We need a filler for the empty 2.5-inch drive bays in our servers. Every machine ships with some bays unused. An open bay steals air from the drives next to it and lets radio noise out. The blank should go in like a drive in its carrier: push it until it latches, and take it out with one hand and no tool while the server runs. We'll need 200,000 a year. Our supply base is the usual one for server hardware: sheet metal, die casting, machining, moulding, gaskets, springs, plating, cables and printed labels, plus our own assembly line.

The bay is bare metal, 76 mm wide, at a pitch of 16 mm. One side wall, 1 mm thick, has two cut-outs for catches, 3 mm high and 8 mm long. Their centres are 5.35 and 10.25 mm above the bay floor, and their front edges 3.2 mm behind the bay's front line. Catches must reach at least 4 mm past the wall's inner face; there's 6 mm free. At the back, small stops in both corners (109.2 mm from the front line) and the drive connector (from 110 mm) stay in the lower 8 mm. Above them it's clear to 115 mm. A 4 mm guide pin comes forward to 103 mm, with its axis 3 mm up and 28.7 mm from the bay's middle, on the cut-out side.

Keep it under 40 g and flush within 0.5 mm. Pushing in should take under 30 N and releasing under 15 N, and it has to stay latched under a 30 N pull. With 20 Pa across the bay it should pass 0.3 to 0.7 l/s, about what a drive does. For noise up to 3 GHz, no electrical gap may be longer than 5 mm. It lives at 5 to 55 °C, and any plastic part over 4 g must be UL 94 V-0. Leave flat room inside for our barcode sticker and a small square mark.

# The design

**What the bay dictates**

The blank has three jobs: throttle air, close the bay electrically, and latch. The first wants a box with small holes, the second a metal sheet that touches the bay, and the third a catch that travels over 4 mm in a body 16 mm high. At 200,000 a year I can pay for moulds and a progressive die, but I don't want screws: six per blank would be 1.2 million a year.

**A long box, open on top**

A short plug in the mouth would save plastic, but it would have nothing to keep it straight on the way in and nothing to meet the stops at the back. I take a full-length tray, 75 mm wide, 93 mm long and 15.2 mm high, with 1.5 mm walls. A lid of the same wall would add 75 × 93 × 1.5 mm, or about 12.5 g, and take a 30 g blank past 40 g. So the top stays open, and the neighbour above covers it at a distance of 0.8 mm.

The upper part of the rear runs on 4.7 mm as a hollow ledge. It passes over the connector with its underside at 8.5 mm, and its tapered end finds the bay's mouth. A notch 5.2 mm wide leaves over 0.5 mm round the guide pin, just more than the tray can shift sideways.

The air meets its tightest place at the rear wall: 27 holes of 2.6 mm, 143 mm² in all. At 20 Pa the air speed is √(2 × 20/1.2) = 5.8 m/s, so with a flow coefficient of 0.6 they pass 0.5 l/s. The 32 hexagonal vents in the front wall, just under 250 mm² before lands trim four of them, bring that to about 0.4 l/s. Leakage over the rim and through the notch comes on top.

**Touching the metal**

A conductive foam gasket would be dragged over sheet edges at every fitting, and the air path would still need a metal grid. One stainless sheet does both. It is perforated in line with the vents and has sprung fingers bent forward round its edge: 15 on top, four on the end away from the latch and four short ones on the latch end, just behind the teeth. Underneath is a smooth flange on which the next blank's fingers can slide.

The top fingers stand 0.6 mm above the bezel. In the bay they flatten 0.2 mm against a flat neighbour and 0.35 mm against another blank. They must also survive being pressed level. For a leaf 3.9 mm long and 0.05 mm thick, 1.5 × 190,000 × 0.05 × 0.6/3.9² gives 560 MPa. At 0.1 mm it would be 1,120 MPa, past the 965 MPa yield of full-hard 301 strip, so 0.05 mm it is. The tips land on the bezel part-way and stiffen the leaf. I estimate 900 MPa then, which needs a test, and lower fingers if they take a set.

The fingers at the latch end must stop short of the teeth, so their leaf is only 2.9 mm long. They stand 0.5 mm outside the bezel, and pressed level they see 1.5 × 190,000 × 0.05 × 0.5/2.9², or 850 MPa. Their tips dip into the teeth's window and land on nothing, but they belong in the same test.

**A catch with 5 mm to travel**

The obvious latch is a moulded arm that bends. To clear the wall it must move at least 4.2 mm. An arm 1.5 mm thick, kept to 2% strain, needs √(1.5 × 1.5 × 4.2/0.02) = 22 mm of length. It would run back through the metal sheet. A slider that moves straight across the front needs no such length, so I take that, with a coil spring.

The slider carries two teeth and moves 5.4 mm, which draws the tips nearly 0.4 mm inside the bezel. A thin bar links them to a button beside the middle of the face. The bezel has two finger pockets, which are also the air inlets. The thumb takes a fixed lip in one and a finger takes the button in the other, so one pinch both releases and pulls.

The spring is 0.5 mm stainless wire, 6 mm outside, with seven active coils. Its rate is 74,000 × 0.5⁴/(8 × 5.5³ × 7), or 0.5 N/mm. Compressed 6.1 mm at rest and 11.5 mm when pinched, it gives about 3 and 6 N. A spigot on the slider and a pip in the bezel hold its ends and meet to end the stroke at 6 mm, before the coils close at about 4.5 mm.

The ramps on the teeth are at 40 degrees. Flatter ones would push in more easily, but at 35 degrees the tooth would be 8.3 mm long at the wall and miss the 8 mm cut-out; at 40 it is 7.2 mm. With friction of 0.2 on ramp and track, the push is 6/(cot 51.3° − 0.2) = 10 N. Friction is why the slider is acetal. It weighs well under 4 g, so it needn't be V-0.

**Pulling on it**

Suppose one tooth takes all 30 N, up to 4 mm outside its support. Its section there is 2.3 × 8.4 mm, which gives 4 MPa. Behind it the bezel's rib is the weaker place. The slider's lever raises the load to 34 N, at 3.1 mm from the wall, on a section 1.3 mm wide and 3.9 mm deep: about 32 MPa, against some 50 MPa for PC-ABS. The finger lip is 1.5 mm thick and overhangs 2.3 mm. Over a 10 mm fingertip it sees 18 MPa.

**Making and joining**

Tray and bezel are injection moulded in V-0 PC-ABS. The tray takes a core from above and a slide for each end wall, with 0.5 degree of draft. Its gate sits in a dimple under the floor, so the scar can't rub in the bay. The bezel's mould opens front to back. One long slide forms the whole slider track and the pip, and two short ones the groove behind the finger lip. The slider needs only two plates.

Six posts on the bezel pass through sheet and tray wall and are heat staked, which clamps all three. Only the middle post has a round hole; the others have slots with 0.25 mm of play each way, which staking fills in the tray but not in the thin sheet. From 20 to 55 °C the plastic outgrows the steel by 36.6 × 53 × 10⁻⁶ × 35, or 0.07 mm at the farthest post.

The spring and the polyester labels are bought to drawing. Assembly goes like this:
1. Stand the spring on the slider's spigot and push both in through the bezel's end until two barbs snap behind ribs.
2. Lay the bezel face down, and put the sheet and then the tray over the posts.
3. Stake the posts from inside the tray and cool them under load.
4. Stick on the labels, and try the latch in a gauge bay.

**Check against the brief**

- Fit: met. The bezel is 75.6 × 15.6 mm in 76 × 16; only sprung fingers, the flange and the teeth stand outside it. The ledge ends at 113.7 mm, or 113.9 mm against the stops.
- Catch reach, 4 mm: met, with 4.8 mm centred and 4.6 mm pushed fully away.
- Flush within 0.5 mm: to be tested. There's 0.2 mm either way between catch and stops, but under a pull the slider's play in its track adds 0.3 mm outward, which reaches the limit. At 55 °C the plastic outgrows a steel bay by 106 × 58 × 10⁻⁶ × 35 = 0.2 mm, which takes up some of that play. If the tray is moulded too long, the catch won't click in. Nothing is left for tolerances, so the slider's play must be cut before the moulds are made.
- Mass under 40 g: met, 30 g.
- Release under 15 N: met by calculation without a pull: 6 N, which leaves 9 N for sliding friction. What a pull on the latched teeth adds must still be worked out.
- Push under 30 N: to be tested. The slider also tilts in its track, so I estimate 11 N at a friction of 0.2 and 24 N at 0.3, but over 40 N at 0.35. Drag from the sheet's fingers comes on top (those at the latch end press with about 1 N at most, which adds 0.3 N at a friction of 0.3), and dirt or a rough cage edge could make it stick. Unless friction proves to stay at 0.3 or less, the slider must be guided so that it tilts less; a weaker spring would lower the push, but not cure sticking.
- Hold 30 N: met by calculation at room temperature. The rib's sharp root and the plastic's lower strength at 55 °C have yet to be included.
- Air, 0.3 to 0.7 l/s: to be tested. Leakage round the edges adds to the flow, and the connector, 1 mm behind the lower row of holes, takes from it. The rear holes' diameter is the size to correct.
- No gap over 5 mm: met on nominal sizes. Vents (3.5 mm) and finger slots (4.7 mm) pass. Without fingers, the latch end would leave a slit 1.1 mm wide along the sheet's 13.3 mm edge. The short ones reach 38.3 mm from the blank's middle, and the wall is never more than 38.2 mm away; from the last of them round the corner to the next contact is 4.3 mm at most. The bezel's back edge is bevelled there too, to clear their bend. Beside the flat tab in the top row, slits of 1 mm would leave 5.3 mm between contacts; at 0.7 mm they leave 3.3 + 2 × 0.7 = 4.7 mm. The short fingers' overlap of 0.1 mm is little: its tolerances must be added up, and the fingers made longer and set further out if it can vanish (with the present leaf, 0.1 mm more would give 1,020 MPa when pressed level). A chamber test must confirm the result.
- V-0 over 4 g: met by the choice of grade, if that is listed V-0 at the thinnest walls, about 1 mm.
- 5 to 55 °C: met for the joint; latch play, friction and strength to be tested at both ends.
- Sticker room: met, on the tray floor, with labels of 31.75 × 6.35 mm and 6.35 mm square.

One more weak spot is mine. If someone pinches the latch outside a bay and lets it fly, the barbs stop it with an estimated 190 N for under a millisecond. That needs a repeated-release test, and a weaker spring if they crack, since thicker barbs would strain more as they snap in.

design.py (build123d, millimetres) builds the pieces and their assembly, and ends with product, the parts list, where each made piece names the folder of its shop programs. Its other words: bodies: what moves as one, the first standing still; joins: how the copies of a body hold; joints: a tree, each at 0 in the pose drawn; flexible: thin and springy; stops: copies that meet at the end of a range; springs: their two ends; order: each copy with the way it comes from, and how far; show: about six seconds of the product at work; set: formed after fitting; part_of: the larger machine; yearly: how many are made in a year; spec: the ratings, loads, sizes and flows of such a product; tools: tool points with their payload.

FILE: design.py
"""Blank for a 2.5-inch hot-swap drive bay: tray, EMI shield, bezel and a sprung pinch latch."""
from math import pi, radians, sin, tan

from build123d import *


DRAFT = 0.5
SLOPE = tan(radians(DRAFT))
MID = 7.8  # height of the latch's axis and of the middle row of vents

# Tray. Its sides, floor and rim slide in the maker's own bay for a 15 mm SFF-8201 drive.
TRAY_W, TRAY_L, TRAY_H, WALL = 75, 93, 15.2, 1.5
TRAY_R, INSIDE_R, EDGE_R = 0.8, 0.4, 0.3
LEDGE_L, LEDGE_Z, LEAD_IN = 4.7, 8.5, 0.6
LEDGE_POCKETS, LEDGE_POCKET_H = [(-35.7, -15.9), (-14.7, 21.2), (22.4, 35.7)], 3.8
HOLE_D, HOLE_X, HOLE_PITCH, LOW_Z, HIGH_Z = 2.6, -31.6, 3.75, 4.6, 11.6
LOW_HOLES = [0, 1, *range(4, 12), 14]
HIGH_HOLES = [*range(4), *range(5, 14), 15, 16, 17]
NOTCH_X, NOTCH_W, NOTCH_H, NOTCH_L = 28.7, 5.2, 5.6, 7
PAD_Y, PAD_D, PAD_H = 44.7, 11, 0.4
DIMPLE_D = 8  # keeps the hot tip's scar off the sliding floor
LAND_X, LAND_W, LAND = 18, 6, (3.8, 2.6)  # a land narrows two vents to slits

# Vents and posts, as (x, height over MID)
VENT_AF, VENT_PITCH = 3, 4.45
ROW = VENT_PITCH * sin(radians(60))
VENT_ROWS = {ROW: [-6, -5, -3, *range(-1, 6)], 0: [k + 0.5 for k in range(-6, 6) if k != -2], -ROW: [k for k in range(-6, 6) if k != -2]}
VENTS = [(k * VENT_PITCH, z) for z, row in VENT_ROWS.items() for k in row]
END_POST_X, WEB_POST_X, MID_POST_X, LATCH_POST_X = -32.3, -4 * VENT_PITCH, -5.2, 31.4
END_POSTS = [(END_POST_X, ROW), (END_POST_X, -ROW)]
LATCH_POSTS = [(LATCH_POST_X, ROW), (LATCH_POST_X, -ROW)]
WEB_POST, MID_POST = (WEB_POST_X, ROW), (MID_POST_X, 0.4)
POSTS = [*END_POSTS, WEB_POST, MID_POST, *LATCH_POSTS]
POST_LAND = (5.6, 4.8)
POST_D, POST_HOLE, POST_SLOT = 1.8, 1.9, 2.3  # all holes locate the bezel in height, only the middle one across
HEAD_D, HEAD_H, DISH_D, DISH_H = 3.8, 0.5, 2.8, 0.1

# Bezel. Here and for shield and slider, y counts from the tray's front face and z from MID.
# The bay is the maker's own, 76 wide at a pitch of 16
BEZEL_W, BEZEL_H, FACE_Y, BEZEL_R = 75.6, 2 * MID, 16, 0.6
STEP_Y, SHOULDER_Y, SHOULDER = 6.4, 7.2, 30  # the step is sloped by so many degrees, to ride into the bay's mouth
NECK_X, NECK_LOW, NECK_TOP = (-36.9, 37.4), -7.3, 6.9
POCKET_Y, POCKET_DRAFT = 10.5, 3
GRIP_POCKET, LATCH_POCKET, LIP_X = (-29.3, -15.5), (8.8, 27.9), -13.2
GROOVE = (3.5, 4.2)  # behind the finger lip
INNER_Y = FACE_Y - WALL
BORDER, BORDER_W, BORDER_H = 0.7, 0.4, 0.2  # line round each of the three faces
WINDOW_Y, TONGUE_Y, TONGUE_H = 1.2, 2.4, 2.6
INLET, ROOM_X, ROOM_H, PLENUM_Y = (-28.6, -16.2), 35.7, 11.4, 3  # air inlet and cored rooms
RIB, BOSS_D = 1.2, 2.2
CHANNEL_X, CHANNEL_Y, CHANNEL_H = -3.9, (7, 14.4), 11  # the slider's channel at its inner end
BUTTON_RIB, STOP_RIB, RIB_Z = (7.7, 8.9), (27.5, 29.5), 4.4  # they back the button and stop the barbs
TOOTH_RIB, TOOTH_RIB_Z = (34.2, 36.2), 1.6

# Slider. The teeth catch in the maker's own cut-outs in the drive cage.
# It is of acetal, whose low friction lets the cage's edge push the ramps aside.
STROKE, PLAY = 5.4, 0.25  # draws the teeth 0.4 inside the bezel's end
AXIS_Y = POCKET_Y  # the spring's axis and the mould's parting
BACK_Y, BAR_Y, BAR_H = 4.2, 7.7, 3
TOOTH_H, TOOTH_PITCH = 2.3, 4.9
TOOTH_ROOT, TOOTH_TIP, TOOTH_LAND = 37, 42.8, 0.6  # the ramp begins inside the tray's side
RAMP, RELIEF, HOLD_X = 40, 15, 39.5  # degrees of the lead-in, and of the relief beyond the square holding face
TIP_Y = BACK_Y + (TOOTH_TIP - TOOTH_ROOT) / tan(radians(RAMP))
HOLD_Y = TIP_Y + TOOTH_LAND + (TOOTH_TIP - HOLD_X) * tan(radians(RELIEF))
WEB_X, WEB_Y = 37.6, (6.7, 14.45)
HEAD_X, SLIPPER_X, SLIPPER_H = 29.5, (32, 35), 11
BUTTON, BUTTON_Y, BUTTON_H = (7.5, 14.5), (7.2, 14.25), 10.6
HOOK, HOOK_GAP = (BUTTON[1] + 1, 13.2), 4.2  # the button's face leans over to a lip for the pulling finger
# Two barbs snap in behind the stop ribs; when they strike these, the upper and lower wall back their tips
BARB_X, BARB_KNEE, BARB_CROTCH, BARB_TIP = 16.5, (19, 4), (20, 2.6), (4.3, 5.4)
SCOOP = [(BUTTON[1], AXIS_Y), (BARB_X, BAR_Y), (28.5, BAR_Y), (SLIPPER_X[0], AXIS_Y)]  # room for the finger
SPRING_D, WIRE, COILS, SPRING_FREE = 6, 0.5, 7, 17.5
SPRING_L = BUTTON[0] - CHANNEL_X
PILOT_D, PIP_L = 4.6, 2  # a pip of the bezel and a spigot of the slider seat the spring, and meet to end the stroke
SPIGOT_L = SPRING_L - STROKE - PIP_L

# Shield: full-hard strip, whose fingers earth it on the cage or the next carrier. They give about 0.35 in the bay,
# and still spring back when pressed level with the bezel (0.6): their tips stand free, and land on the neck halfway.
SHEET, BEND_R = 0.05, 0.5
PLATE_X, PLATE_LOW, PLATE_TOP = (NECK_X[0] + BEND_R, 36.9), -6.9, NECK_TOP - BEND_R  # where the bends begin
# Sections from the plate's edge: each bend's angle and inner radius, and the straight after it
FINGER = [(57, BEND_R, 2.2), (68, 2, 0.8), (-35, BEND_R, 0.3)]
FLAT_TAB = [(90, BEND_R, 4.7)]
FLANGE = [(70, BEND_R, 1.5), (20, BEND_R, 2), (20, BEND_R, 1.7)]  # bows 0.15 under the floor; its edge is turned in to the neck
FINGER_PITCH, SLOT_W, SLOT_ENDS, ROW_END = 4.75, 0.8, (1, 0.85), 36.7  # slots end so far from a finger's root and tip
TAB, TAB_GAP = (-4, -0.7), 0.7  # keeps the contacts on either side under 5 apart
FINGER_ROWS = [(-ROW_END, TAB[0] - TAB_GAP), (TAB[1] + TAB_GAP, ROW_END)]
TOP_SLOTS = [k * FINGER_PITCH for k in range(-7, 8) if k not in (-1, 0)]
END_ROW, END_SLOTS = 5.8, [-3, 0, 3]  # fingers round the plain end
# Short fingers on the latch end stop behind the teeth; pressed in, their tips dip into the teeth's window.
# Each is partly beside the cage's cut-outs, so that none drops in on the way past
LATCH_FINGER = [(65, BEND_R, 1.9), (75, 1, 0.4)]
LATCH_ROW, LATCH_SLOT = 5.4, (0.8, 3)  # the slots' span of y

# Labels: width, length, corner radius, place on the floor
FILM = 0.1
BARCODE, BARCODE_AT = (31.75, 6.35, 0.8), (0.6, 26.2)
MARK, MARK_AT = (6.35, 6.35, 0.3), (0.2, 33.8)


def forward(y):
    """Sketch plane that faces the aisle; its own y points down."""
    return Plane((0, y, 0), x_dir=(1, 0, 0), z_dir=(0, 1, 0))


def backward(y):
    """Sketch plane that faces the backplane; its own y points up."""
    return Plane.XZ.offset(-y)


def room(plane, span, height, depth, draft=DRAFT, middle=0, radius=0):
    """A drafted block over a span of x, with the edges of its sides and its far end rounded."""
    with BuildPart(mode=Mode.PRIVATE) as block:
        with BuildSketch(plane), Locations((sum(span) / 2, middle)):
            Rectangle(span[1] - span[0], height)
        extrude(amount=depth, taper=draft)
        if radius:
            fillet(block.edges().filter_by(lambda e: plane.to_local_coords(e.center()).Z > depth / 4), radius)
    return block.part


def post_hole(post):
    with BuildSketch(mode=Mode.PRIVATE) as hole, Locations(post):
        if post == MID_POST:
            Circle(POST_HOLE / 2)
        else:
            SlotOverall(POST_SLOT, POST_HOLE)
    return hole.sketch


def pilot(x, way, length, nose):
    """A cross of ribs with a tapered nose, which stands in the spring's end."""
    seat = Plane((x - way * PLAY, AXIS_Y, 0), x_dir=(0, 1, 0), z_dir=(way, 0, 0))
    with BuildPart(mode=Mode.PRIVATE) as cross:
        with BuildSketch(seat):
            Circle(PILOT_D / 2)
        extrude(amount=PLAY + length)
        chamfer(cross.faces().sort_by(Axis(seat.origin, seat.z_dir))[-1].edges(), nose)
        with BuildSketch(seat):
            Rectangle(2 * PILOT_D, RIB)
            Rectangle(RIB, 2 * PILOT_D)
        extrude(amount=PLAY + length, mode=Mode.INTERSECT)
    return cross.part


def tray_inside():
    with BuildPart(mode=Mode.PRIVATE) as inside:
        with BuildSketch(Plane((0, TRAY_L / 2, TRAY_H), x_dir=(1, 0, 0), z_dir=(0, 0, -1))):
            Rectangle(TRAY_W - 2 * WALL, TRAY_L - 2 * WALL)
        extrude(amount=TRAY_H - WALL, taper=DRAFT)
        fillet(inside.edges().filter_by_position(Axis.Z, 0, MID + 1), INSIDE_R)
    return inside.part


def tray_notch():
    with BuildPart(mode=Mode.PRIVATE) as notch:
        with BuildSketch(forward(0)), Locations((NOTCH_X, 0)):
            SlotOverall(2 * NOTCH_H, NOTCH_W, rotation=90)
        extrude(amount=NOTCH_L, taper=DRAFT)
    return notch.part


def tray_section(bottom, top):
    return [(side * (TRAY_W / 2 - (TRAY_H - z) * SLOPE), z) for side, z in ((-1, bottom), (1, bottom), (1, top), (-1, top))]


def make_tray():
    with BuildPart() as tray:
        with BuildSketch(backward(TRAY_L)):
            Polygon(*tray_section(0, HIGH_Z), align=None)
        extrude(amount=TRAY_L)
        fillet([e for e in tray.edges() if e.center().Z < MID and e.center().Y < TRAY_L - 1], TRAY_R)
        # The upper part runs on as a ledge, tapered to find the bay's mouth
        with BuildSketch(backward(0)) as upper:
            Polygon(*tray_section(LEDGE_Z, TRAY_H), align=None)
            fillet(upper.vertices(), EDGE_R)
        extrude(amount=-TRAY_L)
        with BuildSketch(backward(-LEDGE_L), mode=Mode.PRIVATE) as nose, Locations((0, HIGH_Z)):
            RectangleRounded(TRAY_W - 2 * LEAD_IN, 2 * (TRAY_H - LEAD_IN - HIGH_Z), EDGE_R)
        loft([upper.sketch, nose.sketch], ruled=True)
        add(tray_inside(), mode=Mode.SUBTRACT)
        # Pad over the gate
        with Locations((0, PAD_Y, WALL)):
            Cylinder(PAD_D / 2, PAD_H, align=(Align.CENTER, Align.CENTER, Align.MIN))
        with BuildSketch(), Locations((0, PAD_Y)):
            Circle(DIMPLE_D / 2)
        extrude(amount=PAD_H, mode=Mode.SUBTRACT)
        # Rear wall: pockets, the holes that throttle the air, and the notch
        for span in LEDGE_POCKETS:
            add(room(forward(-LEDGE_L), span, LEDGE_POCKET_H, LEDGE_L, middle=-HIGH_Z), mode=Mode.SUBTRACT)
        with BuildSketch(backward(2 * WALL)):
            with Locations([(HOLE_X + k * HOLE_PITCH, z) for z, row in ((LOW_Z, LOW_HOLES), (HIGH_Z, HIGH_HOLES)) for k in row]):
                Circle(HOLE_D / 2)
        extrude(amount=2 * WALL, mode=Mode.SUBTRACT)
        add(tray_notch(), mode=Mode.SUBTRACT)
        # Front wall: vents, cut short round the middle post and the land
        with BuildSketch(backward(TRAY_L).shift_origin((0, TRAY_L, MID))):
            with Locations(VENTS):
                RegularPolygon(VENT_AF / 2, 6, major_radius=False, rotation=30)
            with Locations(MID_POST):
                Rectangle(*POST_LAND, mode=Mode.SUBTRACT)
            with Locations((LAND_X, 0)):
                SlotOverall(LAND_W, LAND[1], mode=Mode.SUBTRACT)
                Rectangle(LAND[0], ROW, mode=Mode.SUBTRACT)
            add([post_hole(post) for post in POSTS])
        extrude(amount=2 * WALL, mode=Mode.SUBTRACT)
    return tray.part


def bezel_pockets():
    return [room(backward(FACE_Y), span, 2 * BEZEL_H, FACE_Y - POCKET_Y, POCKET_DRAFT) for span in (GRIP_POCKET, LATCH_POCKET)]


def inlet():
    return room(backward(POCKET_Y), INLET, ROOM_H, POCKET_Y - PLENUM_Y)


def channel(reach):
    """The slider's channel, from the spring's seat through the window in the bezel's end and on to x = reach."""
    back, front = CHANNEL_Y
    teeth, window, mouth = STOP_RIB[1], ROOM_X - 0.2, (reach - CHANNEL_X) * SLOPE
    with BuildPart(mode=Mode.PRIVATE) as way:
        with BuildSketch():
            Polygon((CHANNEL_X, back), (teeth, back - (teeth - CHANNEL_X) * SLOPE), (teeth, BACK_Y - PLAY),
                    (window, BACK_Y - PLAY - (window - teeth) * SLOPE), (window, WINDOW_Y), (reach, WINDOW_Y),
                    (reach, front + mouth), (CHANNEL_X, front), align=None)
        extrude(amount=BEZEL_H, both=True)
        with BuildSketch(Plane.XZ):
            half = CHANNEL_H / 2
            Polygon((CHANNEL_X, -half), (reach, -half - mouth), (reach, half + mouth), (CHANNEL_X, half), align=None)
        extrude(amount=-FACE_Y, mode=Mode.INTERSECT)
        with Locations((NECK_X[1], TONGUE_Y, 0)):
            Box(2 * WALL, TONGUE_Y, TONGUE_H, align=(Align.MAX, Align.MAX, Align.CENTER), mode=Mode.SUBTRACT)
    return way.part


def lip_groove():
    """The upper half of the groove behind the finger lip, run on past the bezel's top."""
    with BuildPart(mode=Mode.PRIVATE) as groove:
        with BuildSketch(Plane((0, 0, BEZEL_H), x_dir=(1, 0, 0), z_dir=(0, 0, -1))) as outline:
            with Locations((LIP_X, -INNER_Y)):
                Rectangle(*GROOVE, align=(Align.MAX, Align.MIN))
            fillet(outline.vertices().group_by(Axis.X)[-1].sort_by(Axis.Y)[-1], BEZEL_R)
        extrude(amount=BEZEL_H, taper=DRAFT)
    return groove.part


def stake(post):
    """A post as it is staked: swollen to fill its hole in the tray's wall, under a dished head."""
    wall = WALL + (TRAY_H - MID - post[1]) * SLOPE
    with BuildPart(mode=Mode.PRIVATE) as rivet:
        with BuildSketch(backward(SHEET)), Locations(post):
            Circle(POST_D / 2)
        extrude(amount=SHEET)
        with BuildSketch(backward(0)):
            add(post_hole(post))
        extrude(amount=wall)
        with Locations(backward(-wall) * Pos(*post)):
            Cylinder(HEAD_D / 2, HEAD_H, align=(Align.CENTER, Align.CENTER, Align.MIN))
            with Locations((0, 0, HEAD_H)):
                Hole(DISH_D / 2, DISH_H)
    return rivet.part


def moulded_post(post):
    """The post before staking: it has the stake's volume, and a lead-in."""
    length = stake(post).volume / (pi / 4 * (POST_D - 0.05) ** 2)
    with BuildPart(mode=Mode.PRIVATE) as stud:
        with Locations(backward(SHEET) * Pos(*post)):
            Cone(POST_D / 2, POST_D / 2 - length * SLOPE, length, align=(Align.CENTER, Align.CENTER, Align.MIN))
        chamfer(stud.faces().sort_by(Axis.Y)[0].edges(), EDGE_R)
    return stud.part


def make_bezel(make_post=stake):
    with BuildPart() as bezel:
        # Three blocks with two finger pockets between them
        with BuildSketch(forward(SHOULDER_Y)) as outline:
            RectangleRounded(BEZEL_W, BEZEL_H, BEZEL_R)
        extrude(amount=FACE_Y - SHOULDER_Y, taper=DRAFT)
        extrude(outline.sketch, amount=STEP_Y - SHOULDER_Y, taper=SHOULDER)
        add(bezel_pockets(), mode=Mode.SUBTRACT)
        faces = bezel.faces().group_by(Axis.Y)[-1]
        with BuildSketch(backward(FACE_Y)):
            for box in (face.bounding_box() for face in faces):
                with Locations((box.center().X, 0)):
                    Rectangle(box.size.X - 2 * BORDER, box.size.Z - 2 * BORDER)
                    Rectangle(box.size.X - 2 * (BORDER + BORDER_W), box.size.Z - 2 * (BORDER + BORDER_W), mode=Mode.SUBTRACT)
        fillet(faces.edges(), EDGE_R)
        extrude(amount=BORDER_H, mode=Mode.SUBTRACT)
        # Neck, which carries the shield's fingers
        add(room(backward(SHOULDER_Y), NECK_X, NECK_TOP - NECK_LOW, SHOULDER_Y - SHEET, middle=(NECK_TOP + NECK_LOW) / 2))
        chamfer(bezel.faces().sort_by(Axis.Y)[0].edges(), BEND_R)
        # Cored from behind: end block, centre block and the room behind the slider; a plenum spreads the inlet's air
        for span, y in (((-ROOM_X, GRIP_POCKET[0] - RIB), INNER_Y), ((INLET[1] + WALL, MID_POST_X), POCKET_Y - WALL), ((LIP_X + RIB, MID_POST_X), INNER_Y)):
            add(room(forward(SHEET), span, ROOM_H, y - SHEET, radius=INSIDE_R), mode=Mode.SUBTRACT)
        add(room(forward(SHEET), (MID_POST_X + RIB, ROOM_X), ROOM_H, CHANNEL_Y[0] + SHEET), mode=Mode.SUBTRACT)
        add([inlet(), room(forward(SHEET), (INLET[0], INLET[1] + 2 * WALL), ROOM_H, PLENUM_Y - SHEET)], mode=Mode.SUBTRACT)
        groove = lip_groove()
        add([groove, groove.mirror(Plane.XY)], mode=Mode.SUBTRACT)
        # Bosses under the posts, each tied to a wall
        with BuildSketch(backward(INNER_Y)):
            for x, z in END_POSTS:
                SlotCenterPoint(((x + GRIP_POCKET[0] - RIB) / 2, z), (x, z), BOSS_D)
            with Locations(MID_POST):
                Circle(BOSS_D / 2)
        extrude(amount=INNER_Y - SHEET, taper=DRAFT)
        for y, posts in ((PLENUM_Y, [WEB_POST]), (BACK_Y, LATCH_POSTS)):
            with BuildSketch(backward(y)):
                for x, z in posts:
                    SlotCenterPoint((x, z / ROW * (ROW + 0.7)), (x, z), BOSS_D)
            extrude(amount=y - SHEET, taper=DRAFT)
        # Ribs from the upper and lower wall back the button and the teeth; the stop ribs run on to the posts' bosses
        outer = ROOM_H / 2 + 0.2
        for span, z in ((BUTTON_RIB, RIB_Z), ((STOP_RIB[0], LATCH_POST_X), RIB_Z), (TOOTH_RIB, TOOTH_RIB_Z)):
            add([room(backward(CHANNEL_Y[0]), span, outer - z, CHANNEL_Y[0] - SHEET, middle=side * (outer + z) / 2) for side in (1, -1)])
        add(channel(BEZEL_W), mode=Mode.SUBTRACT)
        # The spring's pip, and the posts
        add(pilot(CHANNEL_X, 1, PIP_L, RIB))
        add([make_post(post) for post in POSTS])
    return bezel.part


def both_ways(span, height, depth, middle=0):
    """A block of the slider over spans of x and y, drafted to both sides of its parting plane."""
    return (room(forward(AXIS_Y), span, height, depth[1] - AXIS_Y, middle=-middle)
            + room(backward(AXIS_Y), span, height, AXIS_Y - depth[0], middle=middle))


def under_hook():
    """What lies behind the button's lip."""
    with BuildPart(mode=Mode.PRIVATE) as shadow:
        with BuildSketch():
            Polygon((BUTTON[1] - AXIS_Y * SLOPE, 0), (BARB_X, 0), (HOOK[0] + EDGE_R, HOOK[1]), HOOK, (BUTTON[1], AXIS_Y), align=None)
        extrude(amount=BUTTON_H, both=True)
    return shadow.part


def hook_gap(back):
    """Parts the lip, so that the mould reaches through to the bar."""
    return room(backward(FACE_Y), (BUTTON[1] - EDGE_R, BARB_KNEE[0]), HOOK_GAP, FACE_Y - back, POCKET_DRAFT)

def make_slider():
    with BuildPart() as slider:
        # Teeth and bar, cut to one outline
        add([both_ways((HEAD_X, TOOTH_TIP + 1), TOOTH_H, (BACK_Y, HOLD_Y), side * TOOTH_PITCH / 2) for side in (1, -1)])
        add(room(backward(AXIS_Y), (BUTTON[1] - WALL, SLIPPER_X[0]), BAR_H, AXIS_Y - BACK_Y))
        with BuildSketch() as outline:
            Polygon((0, BACK_Y), (TOOTH_ROOT, BACK_Y), (TOOTH_TIP, TIP_Y), (TOOTH_TIP, TIP_Y + TOOTH_LAND), (HOLD_X, HOLD_Y),
                    (SLIPPER_X[1], HOLD_Y), *SCOOP[::-1], (0, AXIS_Y), align=None)
            fillet(outline.vertices().group_by(Axis.X)[-1], EDGE_R)
        extrude(amount=BEZEL_H, both=True, mode=Mode.INTERSECT)
        # The web runs on the end block's front wall, two slippers on the upper and lower wall
        add(both_ways((WEB_X - RIB, WEB_X), TOOTH_PITCH, WEB_Y))
        slipper = (SLIPPER_H - TOOTH_PITCH) / 2
        add([room(backward(AXIS_Y), SLIPPER_X, slipper, WALL, middle=side * (SLIPPER_H - slipper) / 2) for side in (1, -1)])
        # Barbs
        with BuildSketch(backward(BAR_Y)) as barbs:
            Polygon((BARB_X, 0), (BARB_CROTCH[0], 0), BARB_CROTCH, *[(STOP_RIB[0], z) for z in BARB_TIP], BARB_KNEE, (BARB_X, BAR_H / 2), align=None)
            fillet(barbs.vertices().sort_by_distance(BARB_CROTCH)[0], 2 * INSIDE_R)
            mirror(about=Plane.XZ)
        extrude(amount=BAR_Y - BACK_Y, taper=DRAFT)
        # Button with its lip, hollow from behind
        with BuildPart() as button:
            add(both_ways((BUTTON[0], HOOK[0]), BUTTON_H, BUTTON_Y))
            fillet(button.edges().group_by(Axis.Y)[-1], EDGE_R)
            back, front = BUTTON_Y
            hollow = room(forward(back), (BUTTON[0] + WALL, BUTTON[1] - WALL), BUTTON_H - 2 * WALL, front - WALL - back, radius=INSIDE_R)
            add([under_hook(), hook_gap(AXIS_Y), hollow], mode=Mode.SUBTRACT)
        add(pilot(BUTTON[0], -1, SPIGOT_L, RIB / 2))
    return slider.part


def make_spring():
    with BuildPart() as spring:
        with BuildSketch():
            Circle(SPRING_D / 2)
            Circle(SPRING_D / 2 - WIRE, mode=Mode.SUBTRACT)
        extrude(amount=SPRING_L)
    return spring.part


def strip_line(bends):
    """Middle line of a flange of the shield: x toward the bezel, y outward from the plate's edge."""
    end, way = Vector(SHEET / 2, 0), Vector(0, 1)
    with BuildLine(mode=Mode.PRIVATE) as line:
        for angle, radius, straight in bends:
            arc = JernArc(end, way, radius + SHEET / 2, -angle)
            way = arc % 1
            end = Line(arc @ 1, arc @ 1 + way * straight) @ 1
    return line.wire()

def make_shield():
    top = Plane((0, 0, PLATE_TOP), x_dir=(0, 1, 0), z_dir=(1, 0, 0))
    bottom = Plane((0, 0, PLATE_LOW), x_dir=(0, 1, 0), z_dir=(-1, 0, 0))
    end = Plane((PLATE_X[0], 0, 0), x_dir=(0, 1, 0), z_dir=(0, 0, 1))
    latch_end = Plane((PLATE_X[1], 0, 0), x_dir=(0, 1, 0), z_dir=(0, 0, -1))
    finger, tab, flange = strip_line(FINGER), strip_line(FLAT_TAB), strip_line(FLANGE)
    with BuildPart() as shield:
        with BuildSketch(backward(SHEET)):
            with Locations((PLATE_X[0], PLATE_LOW)):
                Rectangle(PLATE_X[1] - PLATE_X[0], PLATE_TOP - PLATE_LOW, align=Align.MIN)
            with Locations(VENTS):  # in line with the tray's
                RegularPolygon(VENT_AF / 2, 6, major_radius=False, rotation=30, mode=Mode.SUBTRACT)
            add([post_hole(post) for post in POSTS], mode=Mode.SUBTRACT)
        extrude(amount=SHEET)
        for plane, line, (start, stop) in (*[(top, finger, row) for row in FINGER_ROWS], (top, tab, TAB),
                                           (end, finger, (-END_ROW, END_ROW)), (bottom, flange, (-ROW_END, ROW_END)),
                                           (latch_end, strip_line(LATCH_FINGER), (-LATCH_ROW, LATCH_ROW))):
            with BuildSketch(plane.offset(start)):
                trace(line.edges(), SHEET)
            extrude(amount=stop - start)
        # Slots part the fingers; a bar ties their tips so that they can't snag
        slot = finger.trim(SLOT_ENDS[0] / finger.length, 1 - SLOT_ENDS[1] / finger.length)
        with BuildSketch(*[top.offset(x) for x in TOP_SLOTS], *[end.offset(z) for z in END_SLOTS]):
            trace(slot.edges(), 2 * SHEET)
        extrude(amount=SLOT_W / 2, both=True, mode=Mode.SUBTRACT)
        with Locations([(BEZEL_W / 2, sum(LATCH_SLOT) / 2, z) for z in END_SLOTS]):
            Box(2 * WALL, LATCH_SLOT[1] - LATCH_SLOT[0], SLOT_W, mode=Mode.SUBTRACT)
    return shield.part


def make_label(size):
    with BuildPart() as label:
        with BuildSketch():
            RectangleRounded(*size)
        extrude(amount=FILM)
    return label.part


def make_barcode_label():
    return make_label(BARCODE)


def make_mark_label():
    return make_label(MARK)


if __name__ == "__main__":
    front = Location((0, TRAY_L, MID))
    assembly = Compound(children=[
        Location() * make_tray(),  # Tray-1
        front * make_shield(),  # EMI shield-1
        front * make_bezel(),  # Bezel-1
        front * make_slider(),  # Latch slider-1
        front * Location((CHANNEL_X, AXIS_Y, 0), (0, 90, 0)) * make_spring(),  # Latch spring-1
        Location((*BARCODE_AT, WALL)) * make_barcode_label(),  # Barcode label-1
        Location((*MARK_AT, WALL)) * make_mark_label(),  # Mark label-1
    ])

GREY = "#858683 plastic"
product = {
    "name": "2.5-inch drive bay blank",
    "yearly": 200000,
    "part_of": "server",
    "pieces": {
        "Tray": {"folder": "tray", "material": "PC-ABS V0", "finish": GREY},
        "Bezel": {"folder": "bezel", "material": "PC-ABS V0", "finish": GREY, "set": True},
        "Latch slider": {"folder": "slider", "material": "acetal (POM)", "finish": GREY},
        "Latch spring": {"folder": "spring", "material": "stainless spring steel 301", "finish": "stainless steel"},
        "EMI shield": {"folder": "shield", "material": "stainless spring steel 301", "finish": "stainless steel", "flexible": True},
        "Barcode label": {"folder": "barcode_label", "material": "PET", "finish": "white plastic"},
        "Mark label": {"folder": "mark_label", "material": "PET", "finish": "#dcdcc4 plastic"},
    },
    "bodies": {"frame": ["Tray-1"], "latch": ["Latch slider-1"]},
    # The same six stakes clamp the shield between bezel and tray, and the labels are self-adhesive
    "joins": [["Bezel-1", "Tray-1", "stake"], ["Latch slider-1", "Bezel-1", "snap"],
              ["Barcode label-1", "Tray-1", "glue"], ["Mark label-1", "Tray-1", "glue"]],
    "joints": [{"name": "release", "type": "slide", "on": "frame", "moves": "latch", "at": [BUTTON[1], TRAY_L + AXIS_Y, MID],
                "axis": [-1, 0, 0], "range": [0, STROKE]}],
    "stops": [{"joint": "release", "at": 0, "between": ["Latch slider-1", "Bezel-1"]},
              {"joint": "release", "at": STROKE, "between": ["Latch slider-1", "Bezel-1"]}],
    "springs": [{"copy": "Latch spring-1", "from": ["frame", [CHANNEL_X, TRAY_L + AXIS_Y, MID]], "to": ["latch", [BUTTON[0], TRAY_L + AXIS_Y, MID]]}],
    "order": [
        {"group": "latch", "steps": [{"put": ["Latch slider-1"]}, {"put": ["Latch spring-1"], "from": [-1, 0, 0], "travel": 10}]},
        {"put": ["Bezel-1"]},
        {"put": ["@latch"], "from": [1, 0, 0], "travel": 50},  # until the barbs snap in behind the stop ribs
        {"put": ["EMI shield-1"], "from": [0, -1, 0], "travel": 15},
        {"put": ["Tray-1"], "from": [0, -1, 0], "travel": 15},  # then the posts are staked from inside the tray
        {"put": ["Barcode label-1", "Mark label-1"], "from": [0, 0, 1], "travel": 20},
    ],
    "show": [{"move": {"release": STROKE}, "seconds": 1.5}, {"move": {"release": 0}, "seconds": 1.5},
             {"move": {"release": STROKE}, "seconds": 2}, {"move": {"release": 0}, "seconds": 1}],
    "spec": {
        "size": [81.2, 113.7, 16.4], "grams": 30, "watts": 0, "celsius": [5, 55],
        "mates": [],  # the bay's guides and latch cut-outs have the maker's own sizes
        "swap": {"pull": [0, 1, 0], "grip": "Bezel-1", "release": "release", "tools": False},
        "air": {"in": [0, 1, 0], "watts": 0},  # it only throttles the server's air
        "work": [{"drive": "release", "by": "finger", "out": "release", "travel": STROKE}],
        # The rated pull on the latched teeth, a hard pinch against the end stop, and the blow on the barbs when the button is let fly
        "loads": [{"on": "Latch slider-1", "newtons": 30, "way": [0, -1, 0], "at": [39, TRAY_L + HOLD_Y, MID + TOOTH_PITCH / 2]}, {"joint": "release", "newtons": 50},
                  {"on": "Latch slider-1", "newtons": 190, "way": [1, 0, 0], "at": [BARB_X, TRAY_L + BAR_Y, MID]}],
    },
}
